Subject: 2U satellite with deployable solar panels

We need one 2U CubeSat with deployable solar panels, a small thruster and three materials experiments. Our group will fly it once, to learn how cheap parts and structures last in orbit.

It rides in a standard deployer: 100 x 100 x 227 mm, rails 8.5 mm wide, and nothing more than 6.5 mm beyond the rail faces. Filled, it may weigh 2.5 kg. Expect 40 g at launch. Nothing may deploy or transmit in the first 30 minutes after release.

There is no active pointing; it should settle passively along the Earth's field. We want at least 8 W from the cells with the sun along the long axis, from either end, and 2 W with the sun square on any side. The battery should hold 15 Wh. All panels must open together within 5 seconds. We will rehearse this on the ground with the satellite upright, and each hinge, one at a time, must then take 0.17 N m.

The thruster runs on 0.6 kg of R-134a and should give 0.5 N at a tank pressure of 8.3 bar. The tank must stand 15 bar, vent above that, and pass a proof test at 1.5 times 15 bar.

The experiments are:
- three kinds of memory chip, each in its own shielded space of 25 x 15 x 8 mm
- two 20 x 20 mm test solar cells on the outside
- a sample of your structural material, held at 15 MPa or more, with its load measured

Radio links are VHF, UHF and 2.4 GHz.

We build one a year at most. Parts and shop work should stay under 60,000 euros, without tests and launch. Processes and suppliers are your choice.

**Design reasoning**

**What the brief fixes**

- One satellite cannot pay for moulds or castings. Complex pieces are laser-sintered, the rest is cut from stock, and commercial parts are used where they will serve.
- The tank's case is 15 bar. A panel is estimated at 75 g, so 40 g pulls it off with 0.075 x 9.81 x 40 = 29 N.
- Without pointing, the sun may come from anywhere.

**Design decisions**

1. **Stack: tank aft, antennas in a waist, electronics in front.** The tank and lid take z = 0 to 101 mm, the waist 101 to 113, and the card cage 113 to 227. Hinges at the front end, at z = 218, let each panel use nearly the whole body length.

2. **Four panels, opened 135°, with cells on both faces.** Cells on the body's sides give nothing with the sun on an end. Panels opened 90° give nothing with the sun on a side. At 135° each panel leans 45°. One face holds four cells: 4 x 2.3 V x 0.43 A = 3.96 W. Sun on the front gives 4 x 3.96 x cos 45° = 11.2 W. Sun on a side lights one panel, which shades the one opposite: 2.8 W.

3. **A tank of small cells.** Flat sides suit the square envelope but bend under pressure.
   - One open square chamber in PA12, 100 mm outside, needs walls about 13 mm thick to stay near 16 MPa. It holds about 370 cm³.
   - A cylinder at that stress needs a 4.4 mm wall and 12 mm flat ends. It holds about 450 cm³.
   - Aluminium at 150 MPa needs 5 mm walls. That is about 0.7 kg against 0.3 kg, and puts the filled satellite at the 2.5 kg limit.
   - So the tank has eight tiers, 9.3 mm high, with 1 mm baffles. At 15 bar a baffle carries 1.5 x 10.3 / 1 = 15.5 MPa. The floor under a corner cell, 32 mm square and 4.8 mm thick, reaches about 21 MPa before its 5 mm radii are counted. PA12 breaks at about 48 MPa.
   - Sintering makes the closed cells in one piece. Epoxy drawn in under vacuum seals the pores.

4. **Vapour only to the thruster.** Eight porous silicon membranes under the lid hold the liquid back. Channels in the lid lead the vapour to a centre column, where three 12 V valves stand. Once the aft board is off, injector, valves and nozzle come out as one unit, held by four screws and sealed by one O-ring.

5. **A steel nozzle on a thin neck.** The throat is 0.7 mm and the exit 5 mm. Thrust is 0.83 MPa x 0.385 mm² x about 1.8 = 0.57 N. Turned and milled stainless steel suits the price; etched silicon would need its own process. The 8 W heater works only if the heat stays in the nozzle. The neck, 2.4 mm outside and 1.6 inside over 6.5 mm, loses 0.016 x 2.5 / 6.5 x 230 = 1.4 W. The stem's section, 7 mm outside and 5 inside, carried on over that length would lose 10.7 W.

6. **One motor and mitre gears.** Four motors would need synchronising, and springs alone would let the panels open unevenly. The hinge axes meet at the corners, so mitre gears there tie all four panels together.
   - Need: four panels level on the ground ask 4 x 0.07 = 0.28 N m, or 0.33 with losses and speeding up. Three opening springs give at least 0.09, which leaves 0.24.
   - Supply: the gearmotor's 0.15 N m x 33/12 x 0.95 = 0.39 N m.
   - Speed: 28 rpm / 2.75 is 61°/s, so opening takes 2.2 s.
   - The mitre gears are 7075. Tooth stress at the drive's peak is estimated at 115 MPa, more than PA12 bears.
   - The driven hinge's pin runs into the motor bracket's ear, so one steel plate sets the gear centres.

7. **Panel frames of PA12 with carbon strips.** Two 1.5 x 4 mm strips per panel supply the stiffness that sintered plastic lacks.

8. **Hold-down by two lines.** Two polyethylene lines run round all four panels through copper eyelets in the waist. A spring keeps 37 N in each, and one hot wire melts both. A latch for each panel would need four releases. The least held panel is estimated to get 40 N even at a friction coefficient of 0.2, against the 29 N needed.

9. **Tape antennas in the waist.** Four spring tapes, 10 mm wide, coil round a plastic drum and are freed by a second hot wire. The deck is taken by hinges and drive. The 2.4 GHz monopole is a strip, 31 mm long above its foot and bent over to stay below the posts.

10. **Joints that allow for sintering.** Tank, drum and cage may differ by 0.4 mm across the posts' 74 mm diagonal. Three seats at each level are slots that point to the axis, and the fourth is clear all round.

11. **Cards in slots.** Rubber cords press the card edges down. Eight NiMH cells give 9.6 V x 2.2 Ah = 21 Wh at a commercial price.

12. **Experiments.** The memories sit in three milled pockets of 28 x 17 x 10 mm. The test cells lie in a recess in one side. A sleeve of 104 mm², sintered as part of the cage, is stretched by a gauged screw: 1,780 N / 104 = 17 MPa.

**Making**

- Sintered PA12: tank, lid, antenna holder, cage, panel frames, hold-down bars, battery card, card fronts. Powder must be able to leave, so the tank's cells are linked by ports.
- Milled: injector, experiment housing, cover. Each must be reachable from one or two sides.
- Turned: nozzle, nozzle seat, pins, bushes, eyelets, load cell. Mitre gears are turned, then milled; drive gear and pinion are turned, then hobbed.
- Laser-cut: swirl mixer, tapes, clamps, motor bracket, hatch, rubber pads.
- Circuit boards are etched in FR4. Springs are wound from wire.
- Bought: gearmotor, valves, relief valve, membranes, tyre-type fill valve, solar and battery cells, magnet, damping rods, screws.

**Cables**

- Panel leads cross the hinges in slack loops, lie in slit clips and drop through the deck to the power card.
- The thruster ribbon passes under the tapes and down a groove in the tank's side.
- The cards' plugs are reached through the rear hatch.

**Assembly and service**

1. Seal tank and lid, bond the membranes, and bond and screw the lid on over its cord seal.
2. Build the thruster on the bench, test it, screw it in, and bond the aft board on rubber pads.
3. Set the drum with its tapes on the lid's posts. Equip the cage and screw it down.
4. Fit the deck's parts and the drive, then the panels. With all four on their stops, centre the gear meshes and pot the mitre gears.
5. Slide in cards and battery; fit test cells and cover.
6. Tie the lines to their sprung rod and fit the hatch. Coil the tapes, fold the panels, knot the lines round them and fill the tank.

The left pin of each hinge is tapped, so that a screw can draw it out. Cards leave by the cover's side once they are unplugged from behind.

**Check against the brief**

- Envelope: met on paper at 100 x 100 x 227. Folded panels stand 6.0 mm beyond the rails, and an estimated 6.2 at the tied-down tips. Measure the finished stack, as four sintered pieces make up the length.
- Rails: missed at the waist, which breaks every rail for 12 mm, and by 0.2 mm or more on the cover's side. A cover 1.5 mm thick throughout would leave 5.8 mm of the two rail faces on its side over 90 mm of length. Its long edges are therefore 3.5 mm thick, the depth of its seat, and bring those faces to 8.3 mm, though less at card slots and screws. The rails are also of PA12, where the standard asks for hard-anodised aluminium. The deployer's supplier must accept the break, these gaps and the plastic. His answer isn't in yet; if he refuses, the rails must be redesigned in aluminium, unbroken and 8.5 mm wide.
- Mass: met. The budget is 1.4 kg dry plus 0.6 kg of propellant. The piece estimate is 1.53 kg dry, so 2.13 kg filled. Weigh it.
- 40 g: to be tested. By estimate the hold-down gives 40 N against the 29 N needed; line creep and friction are its weak points.
- 30 minutes: met; a counter waits 38.
- Passive settling: a magnet and two damping rods are fitted; to be tested.
- Power: met from the cells' ratings. Front 11.2 W; aft about 9.8 W, because the body shades part of each root cell; side 2.8 W.
- Battery: met, 21 Wh.
- Opening: met, 2.2 s, with 0.39 N m at the driven hinge against 0.24 for all panels. With 0.17 on one hinge and the other three panels level, the need is (0.17 + 3 x 0.07) x 1.18 - 0.09 = 0.36; the motor's current limit allows 0.64. One motor is a single point of failure, and there is no brake or encoder, so the drive must be run cold and in vacuum before release.
- Propellant: to be tested, as the margin is only 2%. At 55 °C, 0.6 kg of liquid takes about 556 cm³ of an estimated 567. About 25 of these lie beyond the membranes, so above roughly 48 °C liquid is pressed through them. The controller must keep the valves shut while a full tank is that warm. The finished tank's volume must be measured.
- Thrust: 0.57 N worked; to be tested. A colder tank gives less. Specific impulse is modest, an estimated 65 s in short pulses and 50 s in long burns.
- Tank: missed in the heat. The floor bears 21 MPa at 15 bar and 31 at proof; this is to be tested cold, since warm PA12 has little margin there. But R-134a reaches 15 bar at 55 °C, so the floor must be thickened by a sum with PA12's strength at that heat, and outward, into the room left above the aft board's sockets, as the propellant has only about 11 cm³ to spare. The baffles, at 23 MPa in the proof test, must pass the same sum. The lid still needs one of its own: 15 bar on the 84.6 mm square within its seal loads its bond and 24 screws with up to 10.7 kN. The proof test must then be repeated at 55 °C, with water and behind a shield. A relief valve opens at 15 bar, so its vent must be plugged for the proof test.
- Experiments: met for pocket size and test cells. Shielding is incomplete: aluminium covers the memories above and around, but below them is only the circuit board, where a metal plate must be added. The sample starts at 17 MPa, but its screw cannot follow the plastic's creep. The 15 MPa is missed once the load has fallen by an eighth, which the gauge will show. The sample must be made thinner, so that less load gives the same stress and a coil spring in line with the screw can keep it up; the spring's travel has to be worked out from a creep test of sintered PA12, and it takes room on the deck.
- Radio: to be tested. The UHF arm, with its arc, is a quarter wave near 355 MHz and the VHF arm near 152, so each must be trimmed or matched to its licensed frequency.
- Price: not costed; offers for parts and shop work must be added up against the 60,000 euros before anything is ordered. Sintering without tooling, the steel nozzle, NiMH cells, the small commercial gearmotor and the tyre valve serve it.

**To be done next**

The model that follows doesn't have these changes yet.

1. Size the tank for heat and prove it. This holds up the release, as people fill and handle the tank.
2. Settle how the sample stays loaded. This holds it up too, since the sleeve is part of the cage.
3. Add the metal plate below the memories.

design.py (build123d, millimetres) builds the pieces and their assembly, and ends with product, the parts list, where each made piece names the folder of its shop programs. Its other words: bodies: what moves as one, the first standing still; joins: how the copies of a body hold; joints: a tree, each at 0 in the pose drawn; stops: copies that meet at the end of a range; couples: gears, screws, belts and cables; followers: pushed along until they touch; springs: their two ends; cables: drawn only; order: each copy with the way it comes from, and how far; show: about six seconds of the product at work; bends: pressed aside as the other moves; limbs: a latch, tab or flap that bends as part of its piece; yearly: how many are made in a year; spec: the ratings, loads, sizes and flows of such a product; drives: what moves each axis; balances: it walks, flies, swims or balances. Part 1 of 4:

FILE: design.py
"""RAMPART: a laser-sintered 2U CubeSat with a warm-gas thruster, four geared solar panels and two tape dipoles."""

import math

from build123d import *


# ---- Envelope: CubeSat Design Specification, 2U
SIDE, LENGTH, RAIL, RAIL_R = 100, 227, 8.5, 1
HALF = SIDE / 2
PLAY = 0.2  # between sintered pieces
BOND = 0.1  # on the diameter of a bonded seat
EDGE = 0.3  # lead-in chamfer
M1_6_CLEAR, M2_CLEAR, TAPPING_CLEAR, COVER_NOTCH = 1.8, 2.2, 3.2, 2.5
SLIP = 0.04  # on the diameter of a machined seat
PCB = 1.6

# ---- Tank: eight stacks of cells round a centre column
FOOT_H, FOOT_W, FOOT_PAD, TANK_TOP, TANK_R, SEAM = 8, 12, 7.5, 96.5, 2, 1.5  # the standard asks 6.5 square of each rail's end
GROOVE_W, GROOVE_FLOOR, GROOVE_D = 15, 9, 2
# Plain PA12 takes eight; the baffles then bear 9 MPa at 8.3 bar, 11 at 40 C and 16 at the relief valve's 15 bar, where the floor bears 21
TANK_WALL, END_WALL, TANK_FLOOR, TANK_ROOF, WEB_AT, WEB, END_WEB, BAFFLE, TIERS = 2.2, 3.8, 4.8, 2, 13, 1.6, 2.2, 1, 8
CELL_R, CELL_CORNER, CORNER_R, FLOOR_R, ROOF_R = 1.5, 2, 5.5, 5, 4
PORT_AT, PORT_D, WEB_PORT_D, COLLAR_H, COLLAR_W, COLLAR_RIM, WEB_PORT_TIERS = 30, 4, 3, 1, 2.5, 1, (3, 4)
WINDOW_AT, WINDOW_LONG, WINDOW_SHORT, WINDOW_RIM, MEMBRANE_T = 28.5, 18, 10, 1.5, 0.5
PORE_D, PORE_PITCH = 1, 3.5  # the pores, 50 to 100 microns, are drawn enlarged
CHAMBER_D, SEAL_CORD, SEAL_SEAT_D, SEAL_SEAT_H = 22.4, 2.5, 28.4, 1.9  # the O-ring 22 x 2.5 is squeezed by 24%
FILL_X, FILL_WELL_D, FILL_WELL_H, FILL_HEX, FILL_KEY, FILL_TAIL_D, FILL_TAIL_L = -30, 17, 7, 10, 2, 6, 7
FILL_THREAD, FILL_PITCH, FILL_HEX_H, FILL_L = 7.7, 0.794, 3, 14  # tyre valve 8V1, 32 turns to the inch
CAP_HEX, CAP_L, CAP_CROWN, GASKET_T, GASKET_SQUEEZE = 9, 9, 1.4, 1, 0.2
SENSOR_X, SENSOR_D, SENSOR_H, SENSOR_STUB = 30, 7, 4.5, 3
RELIEF_X, RELIEF_D, RELIEF_L, RELIEF_BOSS, RELIEF_VENT, RELIEF_LIP = -18, 5.5, 13, 10, 3, 1.3
BOSS_D, PILOT_D, PILOT_DEPTH, TIE_AT = 6.5, 2.35, 11, 35
CROSSINGS = [(a * WEB_AT, b * WEB_AT) for a in (1, -1) for b in (1, -1)]
TIES = [(a * u, b * v) for u, v in ((WEB_AT, TIE_AT), (TIE_AT, WEB_AT)) for a in (1, -1) for b in (1, -1)]
LID_SCREWS = CROSSINGS + TIES
RIM_AT, RIM_PILOT_D, RIM_HEAD_D, RIM_SINK = 46.3, 1.7, 4.6, 1.9
RIM_SCREWS = [(a * u, b * v) for u, v in ((RIM_AT, RIM_AT), (WEB_AT, RIM_AT), (RIM_AT, WEB_AT)) for a in (1, -1) for b in (1, -1)]
LID_T, PLENUM_D, CHANNEL_W, CHANNEL_AT = 4.5, 0.9, 3, 24
CORD_D, CORD_AT, CORD_R, CORD_GROOVE_W, CORD_GROOVE_D = 2, 42.3, 6, 2.7, 1.5  # the lid's seal is squeezed by 25%
STUD_AT, STUD_D, STUD_H = 26, 7.5, 7  # the four posts that carry the bus
STUDS = [(a * STUD_AT, b * STUD_AT) for a in (1, -1) for b in (1, -1)]
AFT_W, AFT_Z, AFT_WINDOW, AFT_PORT_D = 96, 0.5, 20, 20
AFT_PLAY, AFT_PAD_T = 0.5, 1  # the feet move 0.2 against the board in 40 K, which shears its rubber pads by 20%

# ---- Thruster, z from the aft feet
VALVE_D, VALVE_R, VALVE_L, STUB_D, STUB_L, VALVE_BORE, STROKE = 6.2, 4, 33.8, 2, 4, 1, 0.6
FLANGE_W, FLANGE_T, FLANGE_R, SPIGOT_D, SPIGOT_H, HOT_ROOM_D = 33, 3, 3.5, 22, 26, 12.5
MIX_D, MIX_T, MIX_TOP, SWIRL_W, SWIRL_D = 11, 1, 29, 1.2, 3.6
DOWEL_D, DOWEL_L, DOWEL_HOLE, DOWEL_DEPTH, DOWEL_ANGLE = 2, 4, 2.05, 3.1, 60  # keeps the mixer's slots under the valves' ports
LEAD_AT, LEAD_D, GLAND_D, GLAND_L = 8.5, 2.5, 3, 5
NOZZLE_Z, NOZZLE_W, NOZZLE_T, STEM_D, STEM_L, FEED_D = 0.5, 10, 2.5, 7, 9, 5
THROAT_D, THROAT_L, EXIT_D, EXIT_ANGLE = 0.7, 0.5, 5, 60
HEATER_D, HEATER_H, MATRIX_AT, MATRIX_L, MATRIX_GRIP = 10, 6, 6.1, 4, 0.04  # the gas takes its heat from a porous plug in the stem
SEAT_PILOT, SEAT_CAP, NECK_D, NECK_BORE, NECK_L = 0.7, 1, 2.4, 1.6, 6.5  # the neck lets 1.4 W through to the injector
SEAT_THREAD, SEAT_PITCH, SEAT_THREAD_L, SEAT_NOSE_D = 12, 1, 6.5, 10.6
SEAT_FLATS, SEAT_FLATS_L = 10, 2  # for a fork key that passes the nozzle's head and the heater
SEAT_Z = NOZZLE_Z + NOZZLE_T + STEM_L
SEAT_H, SEAT_COLD = MIX_TOP - MIX_T - SEAT_Z, SEAT_CAP + NECK_L
HOT_ROOM_TOP, TAPPED_TO = SEAT_Z + SEAT_COLD + SEAT_FLATS_L, MIX_TOP - 1.5 * SEAT_PITCH

# ---- Waist
WAIST_Z, WAIST = TANK_TOP + LID_T, 12
DRUM_R, DRUM_WALL, SLEEVE_D, SLEEVE_PILOT = 42.7, 2, 11, 6
DRIFT, M3_CLEAR = 0.4, 3.6  # how far two sintered pieces may differ across the posts' diagonal, and the bus screws' holes (ISO 273 coarse)
TAPE_W, TAPE_T, TAPE_H, TIP_R = 10, 0.3, 6.5, 1
ROOT_L, ROOT_SCREW, ROOT_PEG, WRAP, TAPE_KNEE, TAPE_SWING = 11, 4, 8.5, 31, 28, 45
UHF_R, UHF_L, UHF_AT = 46.5, 186, 6
VHF_R, VHF_L, VHF_AT = 43, 470, UHF_AT + 90
TAPES = [(UHF_R, UHF_AT), (VHF_R, VHF_AT), (UHF_R, UHF_AT + 180), (VHF_R, VHF_AT + 180)]
CLAMP_T, CLAMP_W, PEG_D, PAD_D = 1, 9, 1.8, 6
EYE_D, EYE_AT = 1.5, 3  # for the tie line
LUG_D, LUG_W, LUG_REACH, LUG_EYE, FOIL = 4.5, 2, 4, 1, 0.3
SCREEN_IN, SCREEN_OUT, SCREEN_H, LEDGE_D = 28, 31, 5.8, 15
RIBBON_W, RIBBON_GAP = 9, 1.4

# ---- Card cage, heights from its aft face
BUS_Z = WAIST_Z + WAIST
CAGE_H, FLOOR, CEILING, DECK, SKIN = LENGTH - BUS_Z, 3, 92.5, 95.5, 2
BAY, SLOT_TO, SLOT_H, GUIDE, FLARE, FLARE_L = 42.5, 45, 1.9, 1.5, 0.6, 2
# A rubber cord in the roof of each slot, squeezed by 22%, presses the card's edge on to the slot's floor with 55 N; the battery has two a side
SNUB_D, SNUB_L, SNUB_GAP, SNUB_SEAT, CARD_SNUBS, BATTERY_SNUBS = 2, 35, 1.55, 2.4, (-4,), (-21, 17)
VHF_CARD, SBAND_CARD, TEST_CARD, POWER_CARD, RUNNER = 8, 21, 34, 52, 72
CARD_W, CARD_FRONT, CARD_BACK = 89.4, -44.7, 37
CARD_D, CARD_Y = CARD_BACK - CARD_FRONT, (CARD_BACK + CARD_FRONT) / 2
FRONT_T, FRONT_GRIP, FRONT_BELOW, FRONT_H, TEST_FRONT_H = 1.6, 2, 3.5, 12.6, 17.6
COVER_W, COVER_H, COVER_T, COVER_SEAT = 88, 89, 1.5, 3.5
COVER_MID = (FLOOR + CEILING) / 2
COVER_SCREW_X, COVER_SCREW_H, COVER_PILOT_D, COVER_PILOT, COVER_BOSS = 44.7, (14, 87), 1.7, 9.5, 6
COVER_SCREWS = [(a * COVER_SCREW_X, h) for a in (1, -1) for h in COVER_SCREW_H]
HATCH_T, HATCH_SEAT = 1, 2.5  # behind the cards' plugs, and sunk to keep its screws off the folded cells
HATCH_SCREWS = [(a * 18, h) for a in (1, -1) for h in (4, DECK - 4)]
FIELD_W, FIELD_H, FIELD_T, FIELD_PITCH, FIELD_MID = 82, 25, 0.5, 56, 46
PLUG_D, PLUG_H, PLUG_STEM = 10, 1.5, 6
PRY_X, PRY_W = 11, 2
COUPON_W, COUPON_L, COUPON_T, COUPON_AT, COUPON_TAB, RECESS = 31, 63, 1, 47, (23, 8), 3.6
TEST_CELL, TEST_CELL_AT, COUPON_SOCKET, WAY_W, WAY_D, FUNNEL = 20, (-20.5, 4.5), 28.5, 3, 2, 9
DECK_SLOT, DECK_SLOT_Y, FLOOR_SLOT, FLOOR_SLOT_Y, ACCESS_D = (32, 8), 30, (26, 10), 27, 4.5
POST_AT, POST_BORE, POST_DEPTH, POST_WAY, GALLERY_H, GALLERY_BEND_H = 46, 4, 7, 2.6, 91.3, 99
SWITCH_POSTS, PUSHER_POSTS = [(POST_AT, -POST_AT), (-POST_AT, POST_AT)], [(POST_AT, POST_AT), (-POST_AT, -POST_AT)]  # each pair on a diagonal, so that it leaves without a tumble
BURN_X, BURN_Y, BURN_H, BURN_D, BURN_SPAN, BURN_L, FERRULE_D, FERRULE_L = 36.5, 43.5, 5.3, 0.16, 4, 8, 1.2, 4
NICHE_W, NICHE_FROM, NICHE_TO, NICHE_BACK, NICHE_H, NICHE_WALL, FAIRLEAD_D, FAIRLEAD_IN, LINE_D = 5, 2.5, 2, 5, 4.6, 1.5, 1.6, 1, 0.5
# The hold-down's tensioner stands over its burn wire, in a corner of the cage. Its spring, 6.1 N/mm, gives 85 N on the rigging pin and 75 N on the lines
TENSION_AT, TENSION_TRAVEL, TENSION_EYE, TENSION_EYE_AT, TENSION_TAIL, TENSION_END, SHELF_W, SHELF_T = (-BURN_Y, BURN_Y), 11, 1.2, 2, 5.8, 1.4, 8, 6
LINE_WAY, LINE_WAY_DEPTH, KNOT_D, KNOT_H = (1.2, 5), 0.8, 5, 1.5
BUFFER_W, BUFFER_H, BUFFER_T, BUFFER_NOTCH = 7.5, 17, 8, (2.6, 4.5)
SPRING_WIRE, SPRING_D, SPRING_COILS, SPRING_FREE, SPRING_L, WASHER = 1.2, 6.5, 20, 45, 42, (7, 3.2, 0.5)
PORT_XY, PORT_BODY, PORT_L, PORT_FLANGE, PORT_FLANGE_T, PORT_PINS = (-20.5, 30), 6, 7, 8, 1.5, 6  # the ground port faces the open end of the folded satellite
MAGNET_AT, MAGNET_D, MAGNET_L, MAGNET_WALL = (45.4, 45.4), 6, 25, 1.5
ROD_D, ROD_L, ROD_AT = 1.5, 66, 37
JACK_AT, JACK_BOSS, JACK_BOSS_H, JACK_D, JACK_L, JACK_UP, JACK_MOUTH, JACK_WALL = (2, -37), 12, 6.5, 6, 6.5, 5, -39.5, 1.3
JACK_WAY = 1.4  # the slot of its wires
SLEEVE_Y, SLEEVE_H, SLEEVE_FROM, SLEEVE_TO, SLEEVE_OD, SLEEVE_BORE, SLEEVE_END = -23, 103.5, -10, 20, 14.5, 8.8, 5  # 104 mm2: 17 MPa at 1.78 kN
THRUST_T, PEDESTAL = 2.5, 10
LOAD_THREAD, LOAD_THREAD_L, LOAD_WAIST, LOAD_HEX, LOAD_HEAD, GAUGE_AT, GAUGE_L = 8, 10, 4.5, 5.5, 3.5, 7, 8
KEYWAY_W, KEYWAY_AT = 1.5, 2.3
# A quarter wave at 2.4 GHz; this one is bent over to stay below the posts
MONOPOLE_W, MONOPOLE_H, MONOPOLE_ARM, MONOPOLE_FOOT, MONOPOLE_TAIL, MONOPOLE_BEND = 5, 16, 15, 6, 3, 1.5
GROUND_PLANE, GROUND_WINDOW = (-32, 18, -15, 22), (-8, 5, -4.5, 6.5)
CLIP_X, CLIP_AT, CLIP_W, CLIP_H, CLIP_L, CLIP_GAP, CLIP_SLIT = 12, 36, 5, 3, 3, 1.6, 0.8
LATCH_W, LATCH_H, LATCH_TO = 10, 5.5, 45

# ---- Sockets along the cards' rear edges and on the aft board, and the wire pads of the cell boards
POWER_SOCKETS = {"battery": -37, "thermistor": -29, "hold-down": -20.5, "motor": -12, "open": -4.5, "antennas": 9.6, "thruster": 20.7, "bus": 34.2}
SOLAR_SOCKETS, INHIBIT_SOCKETS, PORT_SOCKET, UPRIGHT_Y, UPRIGHT_H = (8, 15.5, -14.5, -7), {"flight pin": 0.5, "front switch": 23, "rear switch": -22}, 33, 26.8, 4.2  # an upright row on the power card
BUS_SOCKETS = (POWER_SOCKETS["bus"], 19.5)  # the two middle cards have both
TEST_SOCKETS = {"coupon": -18, "gauge": -6, "vapour": 6}
S_BAND_SOCKET, DIPOLE_SOCKETS, COAX_INSET, SOCKET_H, SOCKET_PITCH = -22, (9, 3, -9, -3), 4, 2.1, 1.25
VALVE_SOCKETS, HEATER_SOCKET, SENSOR_SOCKET, AFT_SOCKET = [(4.3, 26), (-8.5, -26), (4.3, -26)], (-5, 26), (SENSOR_X, 13), 40  # the plugs go in clear of the injector's flange
ARRAY_PAD, JOINT_RELIEF = 2.5, (8, 3.6, 1)

# ---- Battery: eight 4/3 AA cells in two staggered rows
CELL_D, CELL_L, CELL_STEP, CELL_RISE, CELL_Y = 14.2, 65.5, 9.6, 11, -43.5
BATTERY_H, BATTERY_BACK, BATTERY_MID, PEEP_D = 27.6, 25, 78.5, 13
CELLS = [((i - 3.5) * CELL_STEP, (i % 2 - 0.5) * CELL_RISE) for i in range(8)]
BATTERY_SCREWS, STAY_T, STAY_H = [(-37.5, 85), (37.5, RUNNER)], 2.5, 15  # two screws draw it against stays of the cage
TAB_W, TAB_T, TAB_TAIL = 5, 0.3, 5
THERMISTOR, THERMISTOR_AT = (3, 2, 1), (2, -4)  # on the base of the third cell
TAB_SPAN = math.hypot(CELL_STEP, CELL_RISE)

# ---- Radiation experiment
BOX_W, BOX_L, BOX_H, BOX_AT, BOX_POCKET, BOX_PITCH, BOX_ROOF, BOX_R = 34, 68, 12.5, (-22, -2), (28, 17), 19, 2.5, 3.5
BOX_SCREWS, BOX_THREAD, BOX_CORNER = [(a * 13.5, b * 31) for a in (1, -1) for b in (1, -1)], 6, 2

# ---- Hinges, x along the hinge from its middle
HINGE_R, HINGE_H, OPEN, BAR_AT_TAPES = HALF - RAIL, 105, 135, 113
HINGE_Z = BUS_Z + HINGE_H
PIN_D, PIN_HOLE, PIN_L, LEFT_PIN, LUG_PIN_L, RIGHT_PIN = 2.9, 3.1, 27, -47.2, 20.5, 39.8  # LEFT_PIN and RIGHT_PIN are their outer ends
PULL_THREAD, PULL_DRILL, PULL_DEPTH, PULL_HOLE = 1.6, 1.25, 3.5, 5
E_CLIP_D, E_CLIP_OD, E_CLIP_T, E_GROOVE, E_SLOT, LEFT_CLIP = 2.3, 6, 0.6, 0.8, 1, -25.8  # DIN 6799 2.3
EAR_X, EAR_R, LUG_X, LUG_T, LUG_R = 37, 7.5, 21, 3, 6.5
RIGHT_CLIP = LUG_X + LUG_T + E_SLOT / 2
ARM_X, LEFT_ARM, RIGHT_ARM, ARM_R = 32.5, 10.5, 7.5, 7
KNUCKLE_D, MANDREL_D, MANDREL_L, KNUCKLE_BORE = 13, 11, 12, 3.6
# Each opening spring gives 0.03 N m on the stop and 0.05 folded
COIL_WIRE, COIL_D, COIL_PITCH, COIL_TURNS, COIL_PRELOAD, COIL_BEND = 0.8, 12.8, 0.9, 10, 180, 1.4
FOOT_L, FOOT_SLOPE, TANG_AT, TANG_L, TANG_HOLE = 2, 22, 5.2, 2.5, 1.2
COIL_SWEEP = 360 * COIL_TURNS + 270 - OPEN - FOOT_SLOPE
COIL_L, COIL_X = COIL_PITCH * COIL_SWEEP / 360, LEFT_ARM - ARM_X + COIL_BEND
KEEPER, KEEPER_GAP = (1.6, 6, 3.6), 1
SPRUNG = (0, 2, 3)  # the sides with a spring; the motor holds the other panel on its stop
HEEL_L, HEEL_DROP, HEEL_TIP, HEEL_T, STOP_X, STOP_W, STOP_FROM = 10.5, 1, 1.5, 5, -30.5, 4, 7.5  # folded, the heel stays 0.9 below the rails' ends
LIMIT_X, LIMIT_IN, LIMIT_BODY, LIMIT_TRAVEL = -24.5, 9.3, (5, 4, 6.5), 0.7  # the switch trips after 0.4, two degrees before the stop
LIMIT_H = HINGE_H - HEEL_DROP - 1 - LIMIT_BODY[2]
MITRE_M, MITRE_Z, MITRE_TAPER, MITRE_LASH = 1.25, 12, 0.76, 0.08  # 115 MPa in the teeth at the drive's peak
HEX, HEX_L, BUSH_D, BUSH_L, BUSH_FLANGE, BUSH_BORE, BUSH_RELIEF, BUSH_LAND = 7, 5, 4.5, 3, 6.5, 3, 3.4, 2.8  # the short land lets the pin lean by 2 degrees
POTTING_D = 1.2
SPUR_M, GEAR_Z, PINION_Z, SHIFT, SPUR_LASH, GEAR_W, PINION_W, GEAR_X = 0.5, 33, 12, 0.3, 0.05, 6, 7, -20
CENTRES = SPUR_M * (GEAR_Z + PINION_Z) / 2
MOTOR_X, MOTOR_W, MOTOR_T, GEARBOX_L, CAN_L, MOTOR_HOLES, SHAFT_D, SHAFT_FLAT, SHAFT_L = -10.5, 12, 10, 12.5, 15, 9, 3, 1, 10  # N20 gearmotor
BRACKET_T, BRACKET_W, BRACKET_TOP, BRACKET_FOOT, BRACKET_HOLES, BRACKET_HOLE_AT, MESH_SET = 1.2, 22, 7, 11, 16, 6.5, 1  # slots in its foot bring its ear on to the hinge's axis
BRACKET_EAR, EAR_HOLE, GEAR_PIN = 4, 2.95, -41  # the ear carries the driven hinge's pin beside the gear, and so keeps the gears' centres

# ---- Panels: "out" is the distance outward from the hinge and "down" the distance along the panel, when folded
PANEL_W, PANEL_END, PANEL_ROOT, PANEL_IN, PANEL_OUT = 81, 217.5, 8, 9, 14.5  # folded, they stand 6 above the rails, where the standard allows 6.5
# Folded, each stile has one pad, near its tip. The lines bow the panel by 0.9 until it lies on cage and lid, and so press the pads on the tank
SNUBBER_L, SNUBBER_AT, STILE_IN = 3, 205, 9.4
STRIP_W, STRIP_H, STRIP_L, STRIP_FROM, STRIP_OUT, STRIP_BED = 1.5, 4, 190, 14, 13.6, 0.15
HAUNCH_W, HAUNCH_TO = 1.8, 26  # the stile is wider until the strip has taken over its load
STILE, RUNG, TIP_BAR, ROOT_PLATE, LEAD_NOTCH = 3.4, 4.5, 5, 16.5, 7
WIRE, GRIP_T = 0.7, 2.1
ARRAY_W, ARRAY_L, ARRAY_T, ARRAY_FROM, ARRAY_OUT = 73.6, 198, 1, 11, 12.5
# The board drops in over these lugs by its notches and slides under them; bonded only at its root, it is free to grow along the frame
KEEP_AT, KEEP_W, KEEP_T, KEEP_REACH, KEEP_SLIDE = (HAUNCH_TO + 1, 63.5, 163.5, 207.5), 2, 1, 1.8, 2.5
ROUTER_R = 0.5
PROBE_D, PROBES = 1, [(a * x, down) for a in (-1, 1) for x, down in ((8, 2.5), (14, 3.5), (20, 5.5))]
SOLAR_TAB = (2, 4)  # with the cropped corners at +y, the tab at -x is plus
SOLAR_W, SOLAR_L, SOLAR_T, SOLAR_CROP, SOLAR_FIRST, SOLAR_PITCH, SOLAR_COUNT = 69, 40, 0.35, 8.5, 38.5, 50, 4
SOLAR_TURNED = (False, False, False, True)  # the last cell of a string has its cropped corners toward the root
BYPASS_X, BYPASS_IN = -33.3, 3.5  # a diode lies in a cropped corner of each inner cell
BAR_FROM, BAR_T, BAR_OUT, CATCH_L, CATCH_T, CATCH_IN, CATCH_LIP, CATCH_FOOT, GUSSET = 113.5, 2.5, 10, 10, 1.5, 0.3, 4, 0.9, 10
CHEEK_T, CHEEK_FROM = 0.8, 7.3  # a cheek of each catch laps the stile's outer side, so that the lines load its bond in shear
GUSSET_HOLE, GUSSET_HOLE_AT = 1.6, (36.5, 3)
GUIDE_D, GUIDE_L, GUIDE_STEM, GUIDE_STEM_L, GUIDE_BORE, GUIDE_OUT, GUIDE_AT = 3.2, 2.5, 2.2, 1.5, 1.2, 5.5, (108, 111.5)
INSIDE = PANEL_W / 2 - STILE
BRIDGE_H = FLOOR + NICHE_H + NICHE_WALL + EDGE
SHELF_H = BRIDGE_H + TENSION_TRAVEL + TENSION_TAIL
TENSION_TOP = TENSION_TAIL + SHELF_T + SPRING_L + WASHER[2] + E_CLIP_T / 2  # the clip, from the rod's lower end
RIGGING_H = SHELF_H + SHELF_T / 2

BELOW = (Align.CENTER, Align.CENTER, Align.MAX)
ABOVE = (Align.CENTER, Align.CENTER, Align.MIN)
QUARTERS = (0, 90, 180, 270)


# ---- Shared sketches

def span(x0, x1, y0, y1, mode=Mode.ADD):
    """A rectangle between two corners of the open sketch."""
    with Locations(((x0 + x1) / 2, (y0 + y1) / 2)):
        Rectangle(abs(x1 - x0), abs(y1 - y0), mode=mode)


def hexagon(across, mode=Mode.ADD):
    RegularPolygon(across / 2, 6, major_radius=False, mode=mode)


def tooth(module, teeth, shift, lash):
    """One 20 degree involute tooth on the +x axis, with its root sunk a little into the wheel."""
    pitch, angle = module * teeth / 2, math.radians(20)
    base, tip, root = pitch * math.cos(angle), pitch + module * (1 + shift), pitch - module * (1.5 - shift)
    involute = lambda a: math.tan(a) - a
    half = lambda r: (math.pi / 2 + 2 * shift * math.tan(angle) - lash / module) / teeth + involute(angle) - involute(math.acos(min(base / r, 1)))
    start = max(base, root)
    flank = [(r * math.cos(half(r)), r * math.sin(half(r))) for r in (start + (tip - start) * f for f in (0, 0.12, 0.35, 0.65, 1))]
    foot = ((root - 0.01) * math.cos(half(start)), (root - 0.01) * math.sin(half(start)))
    flip = lambda p: (p[0], -p[1])
    with BuildSketch() as sketch:
        with BuildLine():
            Spline(*flank)
            ThreePointArc(flank[-1], (tip, 0), flip(flank[-1]))
            Spline(*map(flip, flank))
            Polyline(flank[0], foot, flip(foot), flip(flank[0]))
        make_face()
    return sketch.sketch


def spur_outline(teeth, shift):
    with BuildSketch() as sketch:
        Circle(SPUR_M * (teeth / 2 - 1.25 + shift))
        with PolarLocations(0, teeth):
            add(tooth(SPUR_M, teeth, shift, SPUR_LASH))
    return sketch.sketch


def wire_grooves():
    """The wire way down the middle of each face of tank and lid."""
    with BuildSketch() as sketch:
        with PolarLocations(HALF, 4):
            Polygon((0, -GROOVE_W / 2), (1, -GROOVE_W / 2), (1, GROOVE_W / 2), (0, GROOVE_W / 2), (-GROOVE_D, GROOVE_FLOOR / 2), (-GROOVE_D, -GROOVE_FLOOR / 2), align=None)
    return sketch.sketch


def windows(more):
    """The eight vapour windows, larger by so much all round."""
    with BuildSketch() as sketch:
        with GridLocations(2 * WINDOW_AT, 2 * WINDOW_AT, 2, 2):
            Rectangle(WINDOW_LONG + 2 * more, WINDOW_LONG + 2 * more)
        with PolarLocations(WINDOW_AT, 4):
            Rectangle(WINDOW_LONG + 2 * more, WINDOW_SHORT + 2 * more)
    return sketch.sketch


def post_seats(width):
    """Three slots point to the axis, and so centre one sintered piece on another however each has shrunk; the fourth seat is clear all round."""
    with BuildSketch() as sketch:
        with PolarLocations(math.hypot(STUD_AT, STUD_AT), 3, start_angle=45, angular_range=270):
            SlotCenterToCenter(2 * DRIFT, width)
        with Locations((STUD_AT, -STUD_AT)):
            Circle(width / 2 + DRIFT)
    return sketch.sketch


# ---- Propulsion module

def collar(port):
    """A low cone round a port, which makes up for the section that the port takes from its wall."""
    with BuildPart() as cone:
        Cone(port / 2 + COLLAR_RIM + COLLAR_W, port / 2 + COLLAR_RIM, COLLAR_H, align=ABOVE)
    return cone.part


def cell_plan(corner, end):
    """A cell in the +x +y corner, or behind the +x groove. In the end tiers, where floor and roof bend them, webs and walls are thicker, and the corners hold the screws."""
    web, wall = (END_WEB, END_WALL) if end else (WEB, TANK_WALL)
    near, far, side = WEB_AT + web / 2, HALF - wall, WEB_AT - web / 2
    with BuildSketch() as plan:
        if corner:
            span(near, far, near, far)
        else:
            span(near if end else WEB_AT, HALF - GROOVE_D - TANK_WALL, -side, side)
        for i, vertex in enumerate(plan.vertices().sort_by_distance((far, far))):
            fillet(plan.vertices().sort_by_distance(vertex)[0], CORNER_R if end or (corner and i == 0) else CELL_CORNER)
    return plan.sketch


def tank_cell(corner, tier):
    """Origin on its floor."""
    first, last, port = tier == 0, tier == TIERS - 1, (PORT_AT, PORT_AT * corner)
    with BuildPart() as cell:
        extrude(cell_plan(corner, first or last), amount=TIER_H)
        fillet(cell.edges().group_by(Axis.Z)[0], FLOOR_R if first else CELL_R)
        fillet(cell.edges().group_by(Axis.Z)[-1], ROOF_R if last else CELL_R)
        with Locations(*[Pos(*port)] * (not first), *[Pos(*port, TIER_H) * Rot(180, 0, 0)] * (not last)):
            add(collar(PORT_D), mode=Mode.SUBTRACT)
        if tier in WEB_PORT_TIERS:
            with Locations((0, 0, TIER_H / 2)), Locations(*WEB_FACES[corner]):
                add(collar(WEB_PORT_D), mode=Mode.SUBTRACT)
        if last:
            with Locations(*TIES):
                Cylinder(BOSS_D / 2, TIER_H, align=ABOVE, mode=Mode.SUBTRACT)
    return cell.part


WEB_FACES = [[Pos(PORT_AT, a * (WEB_AT - WEB / 2)) * Rot(a * 90, 0, 0) for a in (1, -1)],
             [Pos(PORT_AT, WEB_AT + WEB / 2) * Rot(-90, 0, 0), Pos(WEB_AT + WEB / 2, PORT_AT) * Rot(0, 90, 0)]]
TIER_H = (TANK_TOP - TANK_ROOF - FOOT_H - TANK_FLOOR - (TIERS - 1) * BAFFLE) / TIERS
TIER_Z = [FOOT_H + TANK_FLOOR + i * (TIER_H + BAFFLE) for i in range(TIERS)]


def aft_outline(more):
    """The thruster board, notched for the feet's pads, and larger by so much all round."""
    with BuildSketch() as sketch:
        Rectangle(AFT_W + 2 * more, AFT_W + 2 * more)
        with GridLocations(SIDE, SIDE, 2, 2):
            Rectangle(2 * (FOOT_PAD + AFT_PLAY - more), 2 * (FOOT_PAD + AFT_PLAY - more), mode=Mode.SUBTRACT)
        fillet(sketch.vertices(), 1)
    return sketch.sketch


def make_tank():
    fill_top, rooms = FOOT_H + FILL_WELL_H + FILL_KEY + FILL_TAIL_L, []
    for corner in (False, True):
        cells = [tank_cell(corner, tier) for tier in range(TIERS)]
        for angle in QUARTERS:
            start = int(angle == 180 and not corner)  # the fill valve's well takes the place of one cell
            port = Pos(PORT_AT, PORT_AT * corner, TIER_Z[start] + TIER_H / 2) * rod(PORT_D, TIER_Z[-1] - TIER_Z[start])
            rooms += [Rot(0, 0, angle) * room for room in (port, *(Pos(0, 0, TIER_Z[tier]) * cells[tier] for tier in range(start, TIERS)))]
    for tier in WEB_PORT_TIERS:  # halfway up, where the webs are pulled least
        port = Pos(0, 0, -WEB - COLLAR_W) * rod(WEB_PORT_D, WEB + 2 * COLLAR_W)
        rooms += [Rot(0, 0, angle) * Pos(0, 0, TIER_Z[tier] + TIER_H / 2) * face * port for angle in QUARTERS for face in WEB_FACES[0]]
    with BuildPart() as tank:
        with BuildSketch():
            RectangleRounded(SIDE, SIDE, TANK_R)
        extrude(amount=TANK_TOP)
        chamfer(tank.edges().group_by(Axis.Z)[-1], SEAM)
        with BuildSketch():  # leaves the four feet
            Rectangle(SIDE + 2, SIDE - 2 * FOOT_W)
            Rectangle(SIDE - 2 * FOOT_W, SIDE + 2)
        extrude(amount=FOOT_H, mode=Mode.SUBTRACT)
        extrude(aft_outline(AFT_PLAY), amount=AFT_Z + PCB + AFT_PAD_T, mode=Mode.SUBTRACT)  # the aft board lies inside the feet's lips
        extrude(wire_grooves(), amount=TANK_TOP, mode=Mode.SUBTRACT)
        with BuildSketch(Plane.XY.offset(TANK_TOP)):
            add(windows(0))
        extrude(amount=-TANK_ROOF - 1, mode=Mode.SUBTRACT)
        with BuildSketch(Plane.XY.offset(TANK_TOP)):  # membrane seats
            add(windows(WINDOW_RIM + PLAY))
        extrude(amount=-MEMBRANE_T - PLAY, mode=Mode.SUBTRACT)
        with Locations((0, 0, FOOT_H)):  # the valves stand in the vapour chamber, which the injector closes
            Cylinder(CHAMBER_D / 2, TANK_TOP, align=ABOVE, mode=Mode.SUBTRACT)
            Cylinder(SEAL_SEAT_D / 2, SEAL_SEAT_H, align=ABOVE, mode=Mode.SUBTRACT)
        with BuildSketch(Plane.XY.offset(FOOT_H)):  # a hexagon holds the fill valve against the hose's nut
            with Locations((FILL_X, 0)):
                hexagon(FILL_HEX + PLAY)
        extrude(amount=FILL_WELL_H + FILL_KEY, mode=Mode.SUBTRACT)
        with Locations((FILL_X, 0, FOOT_H)):
            Cylinder(FILL_WELL_D / 2, FILL_WELL_H, align=ABOVE, mode=Mode.SUBTRACT)
            Cylinder(FILL_TAIL_D / 2 + BOND, fill_top + COLLAR_H - FOOT_H, align=ABOVE, mode=Mode.SUBTRACT)
        with Locations((SENSOR_X, 0, FOOT_H)):
            Cylinder(SENSOR_STUB / 2 + BOND, TANK_FLOOR + 1, align=ABOVE, mode=Mode.SUBTRACT)
        for places, diameter in ((LID_SCREWS, PILOT_D), (RIM_SCREWS, RIM_PILOT_D)):
            with Locations(*[(x, y, TANK_TOP) for x, y in places]):
                Cylinder(diameter / 2, PILOT_DEPTH, align=BELOW, mode=Mode.SUBTRACT)
        with Locations(*[(x, y, FOOT_H) for x, y in CROSSINGS]):
            Cylinder(PILOT_D / 2, PILOT_DEPTH, align=ABOVE, mode=Mode.SUBTRACT)
        add(rooms, mode=Mode.SUBTRACT)
    return tank.part


def cord_path(more):
    return RectangleRounded(2 * (CORD_AT + more), 2 * (CORD_AT + more), CORD_R + more, mode=Mode.PRIVATE)


def make_tank_lid():
    with BuildPart() as lid:
        with BuildSketch():
            RectangleRounded(SIDE, SIDE, RAIL_R)
            add(wire_grooves(), mode=Mode.SUBTRACT)
        extrude(amount=LID_T)
        with BuildSketch(Plane.YZ):  # the ribbon bends over this ramp
            Polygon((HALF - GROOVE_D - 2, LID_T), (HALF - GROOVE_D, LID_T - 2), (HALF - GROOVE_D, LID_T), align=None)
        extrude(amount=GROOVE_FLOOR / 2, both=True, mode=Mode.SUBTRACT)
        with BuildSketch():  # pilot in the vapour chamber
            Circle(CHAMBER_D / 2 - PLAY)
        extrude(amount=-2, taper=10)
        with BuildSketch(Plane.XY.offset(PLENUM_D)):  # pockets and channels that lead the vapour to the centre
            add(windows(0.5))
            Rectangle(2 * WINDOW_AT, CHANNEL_W)
            Rectangle(CHANNEL_W, 2 * WINDOW_AT)
            Circle(CHAMBER_D / 2 - 3)
            with PolarLocations(CHANNEL_AT, 4):
                Rectangle(CHANNEL_W, 2 * WINDOW_AT)
        extrude(amount=-LID_T, mode=Mode.SUBTRACT)
        with BuildSketch():  # groove of the seal, inside the rim's screws
            add(cord_path(CORD_GROOVE_W / 2))
            add(cord_path(-CORD_GROOVE_W / 2), mode=Mode.SUBTRACT)
        extrude(amount=CORD_GROOVE_D, mode=Mode.SUBTRACT)
        with Locations(*[(x, y, LID_T) for x, y in STUDS]):
            Cylinder(STUD_D / 2, STUD_H, align=ABOVE)
        chamfer(lid.edges().group_by(Axis.Z)[-1], 0.5)
        with Locations(*[(x, y, LID_T + STUD_H) for x, y in STUDS]):
            Hole(2, STUD_H - 0.3)
        with Locations((RELIEF_X, 0, PLENUM_D)):  # the pressure holds the relief valve against a lip
            Cylinder(RELIEF_BOSS / 2, RELIEF_L + RELIEF_LIP, align=ABOVE)
        with Locations((RELIEF_X, 0)):
            Cylinder((RELIEF_D + BOND) / 2, PLENUM_D + RELIEF_L, align=ABOVE, mode=Mode.SUBTRACT)
            Hole(RELIEF_VENT / 2)
        with Locations(*[(x, y, LID_T) for x, y in LID_SCREWS]):
            Hole(TAPPING_CLEAR / 2, LID_T)
        with Locations(*[(x, y, LID_T) for x, y in RIM_SCREWS]):  # sunk below the tapes
            CounterBoreHole(COVER_NOTCH / 2, RIM_HEAD_D / 2, RIM_SINK, LID_T)
        with Locations((0, 0, LID_T)):
            Hole(SENSOR_STUB / 2 + BOND, LID_T)
    return lid.part


def make_lid_seal():
    with BuildPart() as seal:
        with BuildSketch(Plane.XZ):
            with Locations((CORD_AT, 0)):
                Circle(CORD_D / 2)
        with BuildSketch(mode=Mode.PRIVATE) as path:
            add(cord_path(0))
        sweep(path=path.wire())
    return seal.part


def make_relief_valve():
    """Shut; its poppet and spring are left out"""
    with BuildPart() as valve:
        Cylinder(RELIEF_D / 2, RELIEF_L, align=ABOVE)
        chamfer(valve.edges().filter_by(GeomType.CIRCLE), EDGE)
        with Locations((0, 0, 0), (0, 0, RELIEF_L)):
            Cylinder(RELIEF_VENT / 2, RELIEF_L / 2, mode=Mode.SUBTRACT)
    return valve.part


def membrane(width):
    with BuildPart() as chip:
        with BuildSketch():
            Rectangle(WINDOW_LONG + 2 * WINDOW_RIM, width + 2 * WINDOW_RIM)
            with GridLocations(PORE_PITCH, PORE_PITCH, int(WINDOW_LONG / PORE_PITCH), round(width / PORE_PITCH)):
                Circle(PORE_D / 2, mode=Mode.SUBTRACT)
        extrude(amount=MEMBRANE_T)
    return chip.part


def make_corner_membrane():
    return membrane(WINDOW_LONG)


def make_side_membrane():
    return membrane(WINDOW_SHORT)


def make_injector():
    """Origin on the face that bears on the tank. The valves and their feed-throughs are bonded into it on the bench."""
    with BuildPart() as injector:
        with BuildSketch():
            RectangleRounded(FLANGE_W, FLANGE_W, FLANGE_R)
        extrude(amount=-FLANGE_T)
        Cylinder(SPIGOT_D / 2, SPIGOT_H, align=ABOVE)
        chamfer(injector.edges().group_by(Axis.Z)[-1], EDGE)
        for diameter, top in ((HOT_ROOM_D, HOT_ROOM_TOP), (SEAT_THREAD, TAPPED_TO), (MIX_D, MIX_TOP)):
            with Locations((0, 0, top - FOOT_H)):
                Cylinder(diameter / 2, top, align=BELOW, mode=Mode.SUBTRACT)
        with Locations((0, 0, SPIGOT_H)):
            with PolarLocations(VALVE_R, 3):
                Hole((STUB_D + BOND) / 2, FOOT_H + SPIGOT_H - MIX_TOP)
            with PolarLocations(LEAD_AT, 3, 60):
                CounterBoreHole(LEAD_D / 2, GLAND_D / 2, GLAND_L)
        with Locations(*CROSSINGS):
            Hole(TAPPING_CLEAR / 2)
        with Locations((0, 0, MIX_TOP - FOOT_H)), PolarLocations(VALVE_R, 1, DOWEL_ANGLE):
            Cylinder(DOWEL_HOLE / 2, DOWEL_DEPTH, align=ABOVE, mode=Mode.SUBTRACT)
    return injector.part


def make_feed_through():
    """The glass bead; its two pins are drawn as the wires that are soldered to them"""
    return ring(GLAND_D - BOND, 2 * WIRE + BOND, GLAND_L)


def swirl_outline():
    """Three slots, one under each valve, enter the swirl chamber on a tangent."""
    lean = math.degrees(math.asin((SWIRL_D - SWIRL_W) / 2 / VALVE_R))
    run = VALVE_R * math.cos(math.radians(lean))
    with BuildSketch() as sketch:
        Circle(SWIRL_D / 2 + 0.1)
        with PolarLocations(VALVE_R, 3), Locations(Rot(0, 0, lean)), Locations((-run / 2, 0)):
            SlotCenterToCenter(run, SWIRL_W)
    return sketch.sketch


def make_swirl_mixer():
    with BuildPart() as mixer:
        with BuildSketch():
            Circle(MIX_D / 2 - BOND)
            add(swirl_outline(), mode=Mode.SUBTRACT)
            with PolarLocations(VALVE_R + MIX_D / 4, 1, DOWEL_ANGLE):
                SlotCenterToCenter(MIX_D / 2, DOWEL_D + BOND, mode=Mode.SUBTRACT)
        extrude(amount=MIX_T)
    return mixer.part


def make_nozzle_seat():
    """Welded to the hot stem at one end, its flats in line with the nozzle's head, and screwed into the cold injector at the other; origin on the weld."""
    pilot, cap, neck, thread, nose = (d / 2 for d in (FEED_D - SLIP, STEM_D, NECK_D, SEAT_THREAD, SEAT_NOSE_D))
    thread_top = SEAT_COLD + SEAT_THREAD_L
    with BuildPart() as seat:
        with BuildSketch(Plane.XZ):
            Polygon((0, -SEAT_PILOT), (pilot, -SEAT_PILOT), (pilot, 0), (cap, 0), (cap, SEAT_CAP), (neck, SEAT_CAP), (neck, SEAT_COLD), (thread, SEAT_COLD),
                    (thread, thread_top + nose - thread), (nose, thread_top), (nose, SEAT_H), (0, SEAT_H), align=None)
        revolve(axis=Axis.Z)
        with Locations((0, 0, SEAT_H)):
            CounterSinkHole(NECK_BORE / 2, SWIRL_D / 2, counter_sink_angle=90)
        with BuildSketch(Plane.XY.offset(SEAT_COLD)):  # it is tightened by these flats, so that the neck takes no torque
            for a in (1, -1):
                span(-SEAT_THREAD, SEAT_THREAD, a * SEAT_FLATS / 2, a * SEAT_THREAD)
        extrude(amount=SEAT_FLATS_L, mode=Mode.SUBTRACT)
    return seat.part


def make_heat_matrix():
    """Sintered bronze with 1100 mm2 of surface; its pores are drawn as seven holes"""
    with BuildPart() as matrix:
        Cylinder((FEED_D + MATRIX_GRIP) / 2, MATRIX_L, align=ABOVE)
        with Locations((0, 0), *PolarLocations(FEED_D / 3, 6).locations):
            Hole(PORE_D / 2)
    return matrix.part


CONE_L = (EXIT_D - THROAT_D) / 2 / math.tan(math.radians(EXIT_ANGLE / 2))
INLET_L = (FEED_D - THROAT_D) / 2 / math.tan(math.radians(59))


def make_nozzle():
    with BuildPart() as nozzle:
        Box(NOZZLE_W, NOZZLE_W, NOZZLE_T, align=ABOVE)
        Cylinder(STEM_D / 2, NOZZLE_T + STEM_L, align=ABOVE)
        chamfer(nozzle.edges().group_by(Axis.Z)[-1], EDGE)
        with BuildSketch(Plane.XZ):
            Polygon((0, 0), (EXIT_D / 2, 0), (THROAT_D / 2, CONE_L), (THROAT_D / 2, CONE_L + THROAT_L), (FEED_D / 2, CONE_L + THROAT_L + INLET_L),
                    (FEED_D / 2, NOZZLE_T + STEM_L), (0, NOZZLE_T + STEM_L), align=None)
        revolve(axis=Axis.Z, mode=Mode.SUBTRACT)
    return nozzle.part


def ring(outer, inner, high):
    with BuildPart() as part:
        Cylinder(outer / 2, high, align=ABOVE)
        Hole(inner / 2)
    return part.part


def make_heater():
    return ring(HEATER_D, STEM_D + BOND, HEATER_H)


PLUNGER_D, PLUNGER_L, PLUNGER_Z = 2.4, 12, 2


def make_valve():
    """Origin on the outlet end's shoulder."""
    with BuildPart() as valve:
        Cylinder(VALVE_D / 2, VALVE_L, align=ABOVE)
        with Locations((0, 0, -STUB_L)):
            Cylinder(STUB_D / 2, VALVE_L + 2 * STUB_L, align=ABOVE)
        Hole(VALVE_BORE / 2)
        with Locations((0, 0, PLUNGER_Z)):
            Cylinder(PLUNGER_D / 2 + STROKE, PLUNGER_L + 2 * STROKE, align=ABOVE, mode=Mode.SUBTRACT)
    return valve.part


def make_valve_plunger():
    with BuildPart() as plunger:
        Cylinder(PLUNGER_D / 2, PLUNGER_L, align=ABOVE)
    return plunger.part


def make_fill_valve():
    """Tyre valve, 8V1 cap thread (7.7 x 32 tpi), with its core shut; the tail, which is potted in the tank, points to +z."""
    with BuildPart() as valve:
        with BuildSketch():
            hexagon(FILL_HEX)
        extrude(amount=-FILL_HEX_H)
        Cylinder(FILL_THREAD / 2, FILL_L, align=BELOW)
        Cylinder(FILL_TAIL_D / 2, FILL_TAIL_L, align=ABOVE)
        with Locations((0, 0, FILL_TAIL_L)):
            Hole(1.5, 13)
        with Locations((0, 0, -FILL_L)):
            Cylinder(2.6, 5, align=ABOVE, mode=Mode.SUBTRACT)
            with Locations((0, 0, 0.5)):
                Cylinder(0.8, 5, align=ABOVE)
    return valve.part


def make_fill_cap():
    """The second seal of the fill port; origin on the floor that the gasket lies on."""
    with BuildPart() as cap:
        with BuildSketch(Plane.XY.offset(-CAP_CROWN)):
            hexagon(CAP_HEX)
        extrude(amount=CAP_L)
        chamfer(cap.edges().group_by(Axis.Z)[0], EDGE)
        Cylinder(FILL_THREAD / 2, CAP_L, align=ABOVE, mode=Mode.SUBTRACT)
    return cap.part


def make_cap_gasket():
    with BuildPart() as gasket:
        Cylinder((FILL_THREAD - PLAY) / 2, GASKET_T, align=ABOVE)
    return gasket.part

def make_board_pad():
    """Bonded between a foot of the tank and the thruster board; origin on the satellite's axis."""
    near = HALF - FOOT_W + EDGE
    with BuildPart() as pad:
        with BuildSketch():
            span(near, HALF, near, HALF)
            add(aft_outline(-EDGE), mode=Mode.INTERSECT)
        extrude(amount=AFT_PAD_T)
    return pad.part


def make_sensor():
    with BuildPart() as sensor:
        Cylinder(SENSOR_D / 2, SENSOR_H, align=ABOVE)
        Cylinder(SENSOR_STUB / 2, SENSOR_STUB, align=BELOW)
    return sensor.part


def make_thruster_board():
    with BuildPart() as board:
        with BuildSketch():
            add(aft_outline(0))
            RectangleRounded(AFT_WINDOW, AFT_WINDOW, 1, mode=Mode.SUBTRACT)
            with Locations((FILL_X, 0)):
                Circle(AFT_PORT_D / 2, mode=Mode.SUBTRACT)
        extrude(amount=PCB)
    return board.part


# ---- Antennas

def make_antenna_holder():
    with BuildPart() as holder:
        with BuildSketch():
            Circle(DRUM_R)
            Circle(DRUM_R - DRUM_WALL, mode=Mode.SUBTRACT)
            with Locations(*STUDS):
                Circle(SLEEVE_D / 2)
        extrude(amount=WAIST)
        with BuildSketch():  # ledges under the screen ring
            with Locations(*STUDS):
                Circle(LEDGE_D / 2)
            Circle(DRUM_R - 1, mode=Mode.INTERSECT)
        extrude(amount=SCREEN_H)
        for radius, angle in TAPES:  # a pad under each root: flat, then round as far as the tape's tangent
            with BuildSketch(Plane(Pos(0, 0, RIBBON_GAP) * Rot(0, 0, angle))):
                with BuildLine():
                    arc = CenterArc((0, 0), radius, 0, WRAP)
                    Polyline(arc @ 1, PolarLine((0, 0), DRUM_R - 1, WRAP + 6, mode=Mode.PRIVATE) @ 1)
                    inner = CenterArc((0, 0), DRUM_R - 1, 0, WRAP + 6)
                    Polyline(inner @ 0, (radius - PAD_D, 0), (radius - PAD_D, -ROOT_L), (radius, -ROOT_L), arc @ 0)
                make_face()
            extrude(amount=WAIST - RIBBON_GAP)
            with BuildSketch(Plane(Pos(0, 0, TAPE_H) * Rot(0, 0, angle) * Plane.YZ.offset(radius).location)):
                with Locations((-ROOT_PEG, 0)):
                    Circle(PEG_D / 2)
            extrude(amount=TAPE_T + CLAMP_T)
            with Locations(Pos(0, 0, TAPE_H) * Rot(0, 0, angle) * Pos(radius, -ROOT_SCREW) * Rot(0, 90, 0)):
                Hole(1.5, 2 * PAD_D)
                with Locations((0, 0, -PAD_D)):  # the feed's lug lies on the back of the insert
                    Cylinder(LUG_D / 2 + 0.5, PAD_D, align=BELOW, mode=Mode.SUBTRACT)
        with Locations(*[(x, y, WAIST) for x, y in STUDS]):
            Cylinder(SLEEVE_PILOT / 2, 1, align=ABOVE)
        extrude(post_seats(STUD_D + 2 * PLAY), amount=STUD_H, mode=Mode.SUBTRACT)  # seats of the lid's posts
        with Locations(*STUDS):
            Hole(M3_CLEAR / 2)
        with BuildSketch():  # the ribbon leaves under the tapes
            span(-RIBBON_W / 2, RIBBON_W / 2, DRUM_R - PAD_D, HALF)
        extrude(amount=RIBBON_GAP, mode=Mode.SUBTRACT)
    return holder.part


def tape(radius, length, eye=False):
    """About the drum's axis: a flat root, an arc on the drum, and the straight arm."""
    with BuildPart() as arm:
        with BuildSketch():
            with BuildLine():
                ends = []
                for r in (radius, radius + TAPE_T):
                    Line((r, -ROOT_L), (r, 0))
                    arc = CenterArc((0, 0), r, 0, WRAP)
                    ends.append(PolarLine(arc @ 1, length, WRAP + 90) @ 1)
                Line(*ends)
                Line((radius, -ROOT_L), (radius + TAPE_T, -ROOT_L))
            make_face()
        extrude(amount=TAPE_W / 2, both=True)
        fillet(arm.edges().filter_by(lambda edge: edge.length < 2 * TAPE_T).sort_by(Axis.Y)[-2:], TIP_R)
        with BuildSketch(Plane.YZ.offset(radius)):
            add(root_holes())
        extrude(amount=TAPE_T, mode=Mode.SUBTRACT)
        if eye:
            with Locations(Rot(0, 0, WRAP) * Pos(radius, length - EYE_AT) * Rot(0, 90, 0)):
                Cylinder(EYE_D / 2, 1, mode=Mode.SUBTRACT)
    return arm.part


def root_holes():
    with BuildSketch() as sketch:
        with Locations((-ROOT_SCREW, 0)):
            Circle(M2_CLEAR / 2)
        with Locations((-ROOT_PEG, 0)):
            Circle((PEG_D + PLAY) / 2)
    return sketch.sketch


def make_uhf_tape():
    return tape(UHF_R, UHF_L)


def make_vhf_tape():
    return tape(VHF_R, VHF_L, eye=True)


def make_tape_clamp():
    with BuildPart() as clamp:
        with BuildSketch():
            with Locations((-ROOT_L / 2, 0)):
                RectangleRounded(ROOT_L, CLAMP_W, 1)
            add(root_holes(), mode=Mode.SUBTRACT)
        extrude(amount=CLAMP_T)
    return clamp.part


def make_solder_lug():
    with BuildPart() as lug:
        with BuildSketch():
            Circle(LUG_D / 2)
            with Locations((LUG_REACH / 2, 0)):
                SlotCenterToCenter(LUG_REACH, LUG_W)
            Circle(M2_CLEAR / 2, mode=Mode.SUBTRACT)
            with Locations((LUG_REACH, 0)):
                Circle(LUG_EYE / 2, mode=Mode.SUBTRACT)
        extrude(amount=FOIL)
    return lug.part


def make_screen_ring():
    # The screens of the dipoles' four leads are soldered to it
    return ring(2 * SCREEN_OUT, 2 * SCREEN_IN, FOIL)


def make_ground_plane():
    """Under the monopole; the screen of its lead is soldered to it."""
    with BuildPart() as plane:
        with BuildSketch() as outline:
            span(*GROUND_PLANE)
            span(*GROUND_WINDOW, Mode.SUBTRACT)
            fillet(outline.vertices(), 2)
        extrude(amount=FOIL)
    return plane.part


def make_burn_wire():
    end, knee, half = -BURN_L - FERRULE_L / 2, EDGE - BURN_L, BURN_SPAN / 2
    with BuildPart() as wire:
        with BuildLine() as path:
            FilletPolyline((end, -half), (knee, -half), (0, 0), (knee, half), (end, half), radius=2 * BURN_D)
        with BuildSketch(Plane(path.line @ 0, z_dir=path.line % 0)):
            Circle(BURN_D / 2)
        sweep()
    return wire.part


def make_ferrule():
    """As crimped on the burn wire."""
    return ring(FERRULE_D, BURN_D, FERRULE_L)


def make_monopole():
    """Origin under its screw."""
    upright, t, end = MONOPOLE_FOOT, TAPE_T, MONOPOLE_FOOT + MONOPOLE_ARM
    with BuildPart() as strip:
        with BuildSketch(Plane.XZ) as section:
            Polygon((-MONOPOLE_TAIL, 0), (upright, 0), (upright, MONOPOLE_H - t), (end, MONOPOLE_H - t), (end, MONOPOLE_H), (upright - t, MONOPOLE_H), (upright - t, t), (-MONOPOLE_TAIL, t), align=None)
            for corner, more in (((upright, 0), t), ((upright - t, t), 0), ((upright - t, MONOPOLE_H), t), ((upright, MONOPOLE_H - t), 0)):
                fillet(section.vertices().sort_by_distance(corner)[0], MONOPOLE_BEND + more)
        extrude(amount=MONOPOLE_W / 2, both=True)
        Hole(M2_CLEAR / 2)
    return strip.part


# ---- Bus

def motor_place(height):
    """The middle of the gearbox's face, beside the +x hinge; z runs along the shaft and x points up."""
    return Rot(0, 0, 90) * Plane((MOTOR_X, CENTRES - HINGE_R, height), x_dir=(0, 0, 1), z_dir=(-1, 0, 0)).location


BRACKET_SCREWS = [(HINGE_R - CENTRES + a * BRACKET_HOLES / 2, MOTOR_X + BRACKET_HOLE_AT) for a in (1, -1)]
LIMIT_AT = (-LIMIT_X, HINGE_R - LIMIT_IN)
BURNERS = [Pos(BURN_X, BURN_Y), Pos(*TENSION_AT) * Rot(0, 0, 180) * Pos(FAIRLEAD_IN, 0)]  # the antennas', then the hold-down's
SNUBS = [(a * (BAY + SNUB_SEAT / 2), y, h + PCB) for h in (VHF_CARD, SBAND_CARD, TEST_CARD, POWER_CARD, RUNNER) for y in (BATTERY_SNUBS if h == RUNNER else CARD_SNUBS) for a in (1, -1)]


def coupon_outline(more):
    """The test cells' board, narrower at its wire pads, and larger by so much all round."""
    with BuildSketch() as sketch:
        span(-COUPON_W / 2 - more, COUPON_W / 2 + more, -COUPON_L / 2 - more, COUPON_L / 2 - COUPON_TAB[1] + more)
        Rectangle(COUPON_TAB[0] + 2 * more, COUPON_L + 2 * more)
        fillet(sketch.vertices(), 1)
    return sketch.sketch


def hinge_fittings():
    """Two ears, a lug, the open stop and a harness clip, for the -y edge of the deck."""
    with BuildPart() as fittings:
        for x in (-HINGE_R, EAR_X):
            with BuildSketch(Plane.YZ.offset(x)):
                with Locations((-HINGE_R, HINGE_H)):
                    Circle(EAR_R)
                span(-HINGE_R - EAR_R, -EAR_X, DECK, HINGE_H)
                span(-EAR_X, 0, DECK, CAGE_H, Mode.SUBTRACT)  # room for the neighbour's mitre gear
            extrude(amount=HINGE_R - EAR_X)
        with BuildSketch(Plane.YZ.offset(LUG_X)):
            with Locations((-HINGE_R, HINGE_H)):
                Circle(LUG_R)
            span(-HINGE_R, LUG_R - HINGE_R, DECK, HINGE_H + LUG_R - 0.5)
        extrude(amount=LUG_T)
        with BuildSketch(Plane.XY.offset(DECK)):
            span(STOP_X - STOP_W / 2, STOP_X + STOP_W / 2, STOP_FROM - HINGE_R, STOP_FROM + STOP_W - HINGE_R)
        extrude(amount=HINGE_H - HEEL_DROP - DECK)
        with BuildSketch(Plane.XZ.offset(CLIP_AT)):
            with Locations((CLIP_X, DECK)):
                Rectangle(CLIP_W, CLIP_H, align=(Align.CENTER, Align.MIN))
                Rectangle(CLIP_GAP, CLIP_H - 1.2, align=(Align.CENTER, Align.MIN), mode=Mode.SUBTRACT)
                Rectangle(CLIP_SLIT, CLIP_H, align=(Align.CENTER, Align.MIN), mode=Mode.SUBTRACT)  # the wires are laid in one by one
        extrude(amount=CLIP_L)
    return fittings.part


def burner_niche():
    """Origin on the cage's floor, under the tip of the burn wire's V: a bridge over the tip and a bed for the two ferrules"""
    far, bed = NICHE_W / 2 + NICHE_WALL, BURN_H - FLOOR
    with BuildPart() as niche:
        with BuildSketch():
            span(-NICHE_FROM, NICHE_BACK, -far, far)
        extrude(amount=BRIDGE_H - FLOOR)
        with BuildSketch():
            span(-NICHE_FROM, NICHE_TO, -NICHE_W / 2, NICHE_W / 2)
        extrude(amount=NICHE_H, mode=Mode.SUBTRACT)
        with BuildSketch(Plane.YZ.offset(-BURN_L)):
            span(-far, far, 0, bed + FERRULE_D / 2)
            with Locations((0, bed + FERRULE_D / 2)), GridLocations(BURN_SPAN, 0, 2, 1):
                SlotCenterToCenter(FERRULE_D, FERRULE_D + BOND, rotation=90, mode=Mode.SUBTRACT)
        extrude(amount=-FERRULE_L)
    return niche.part
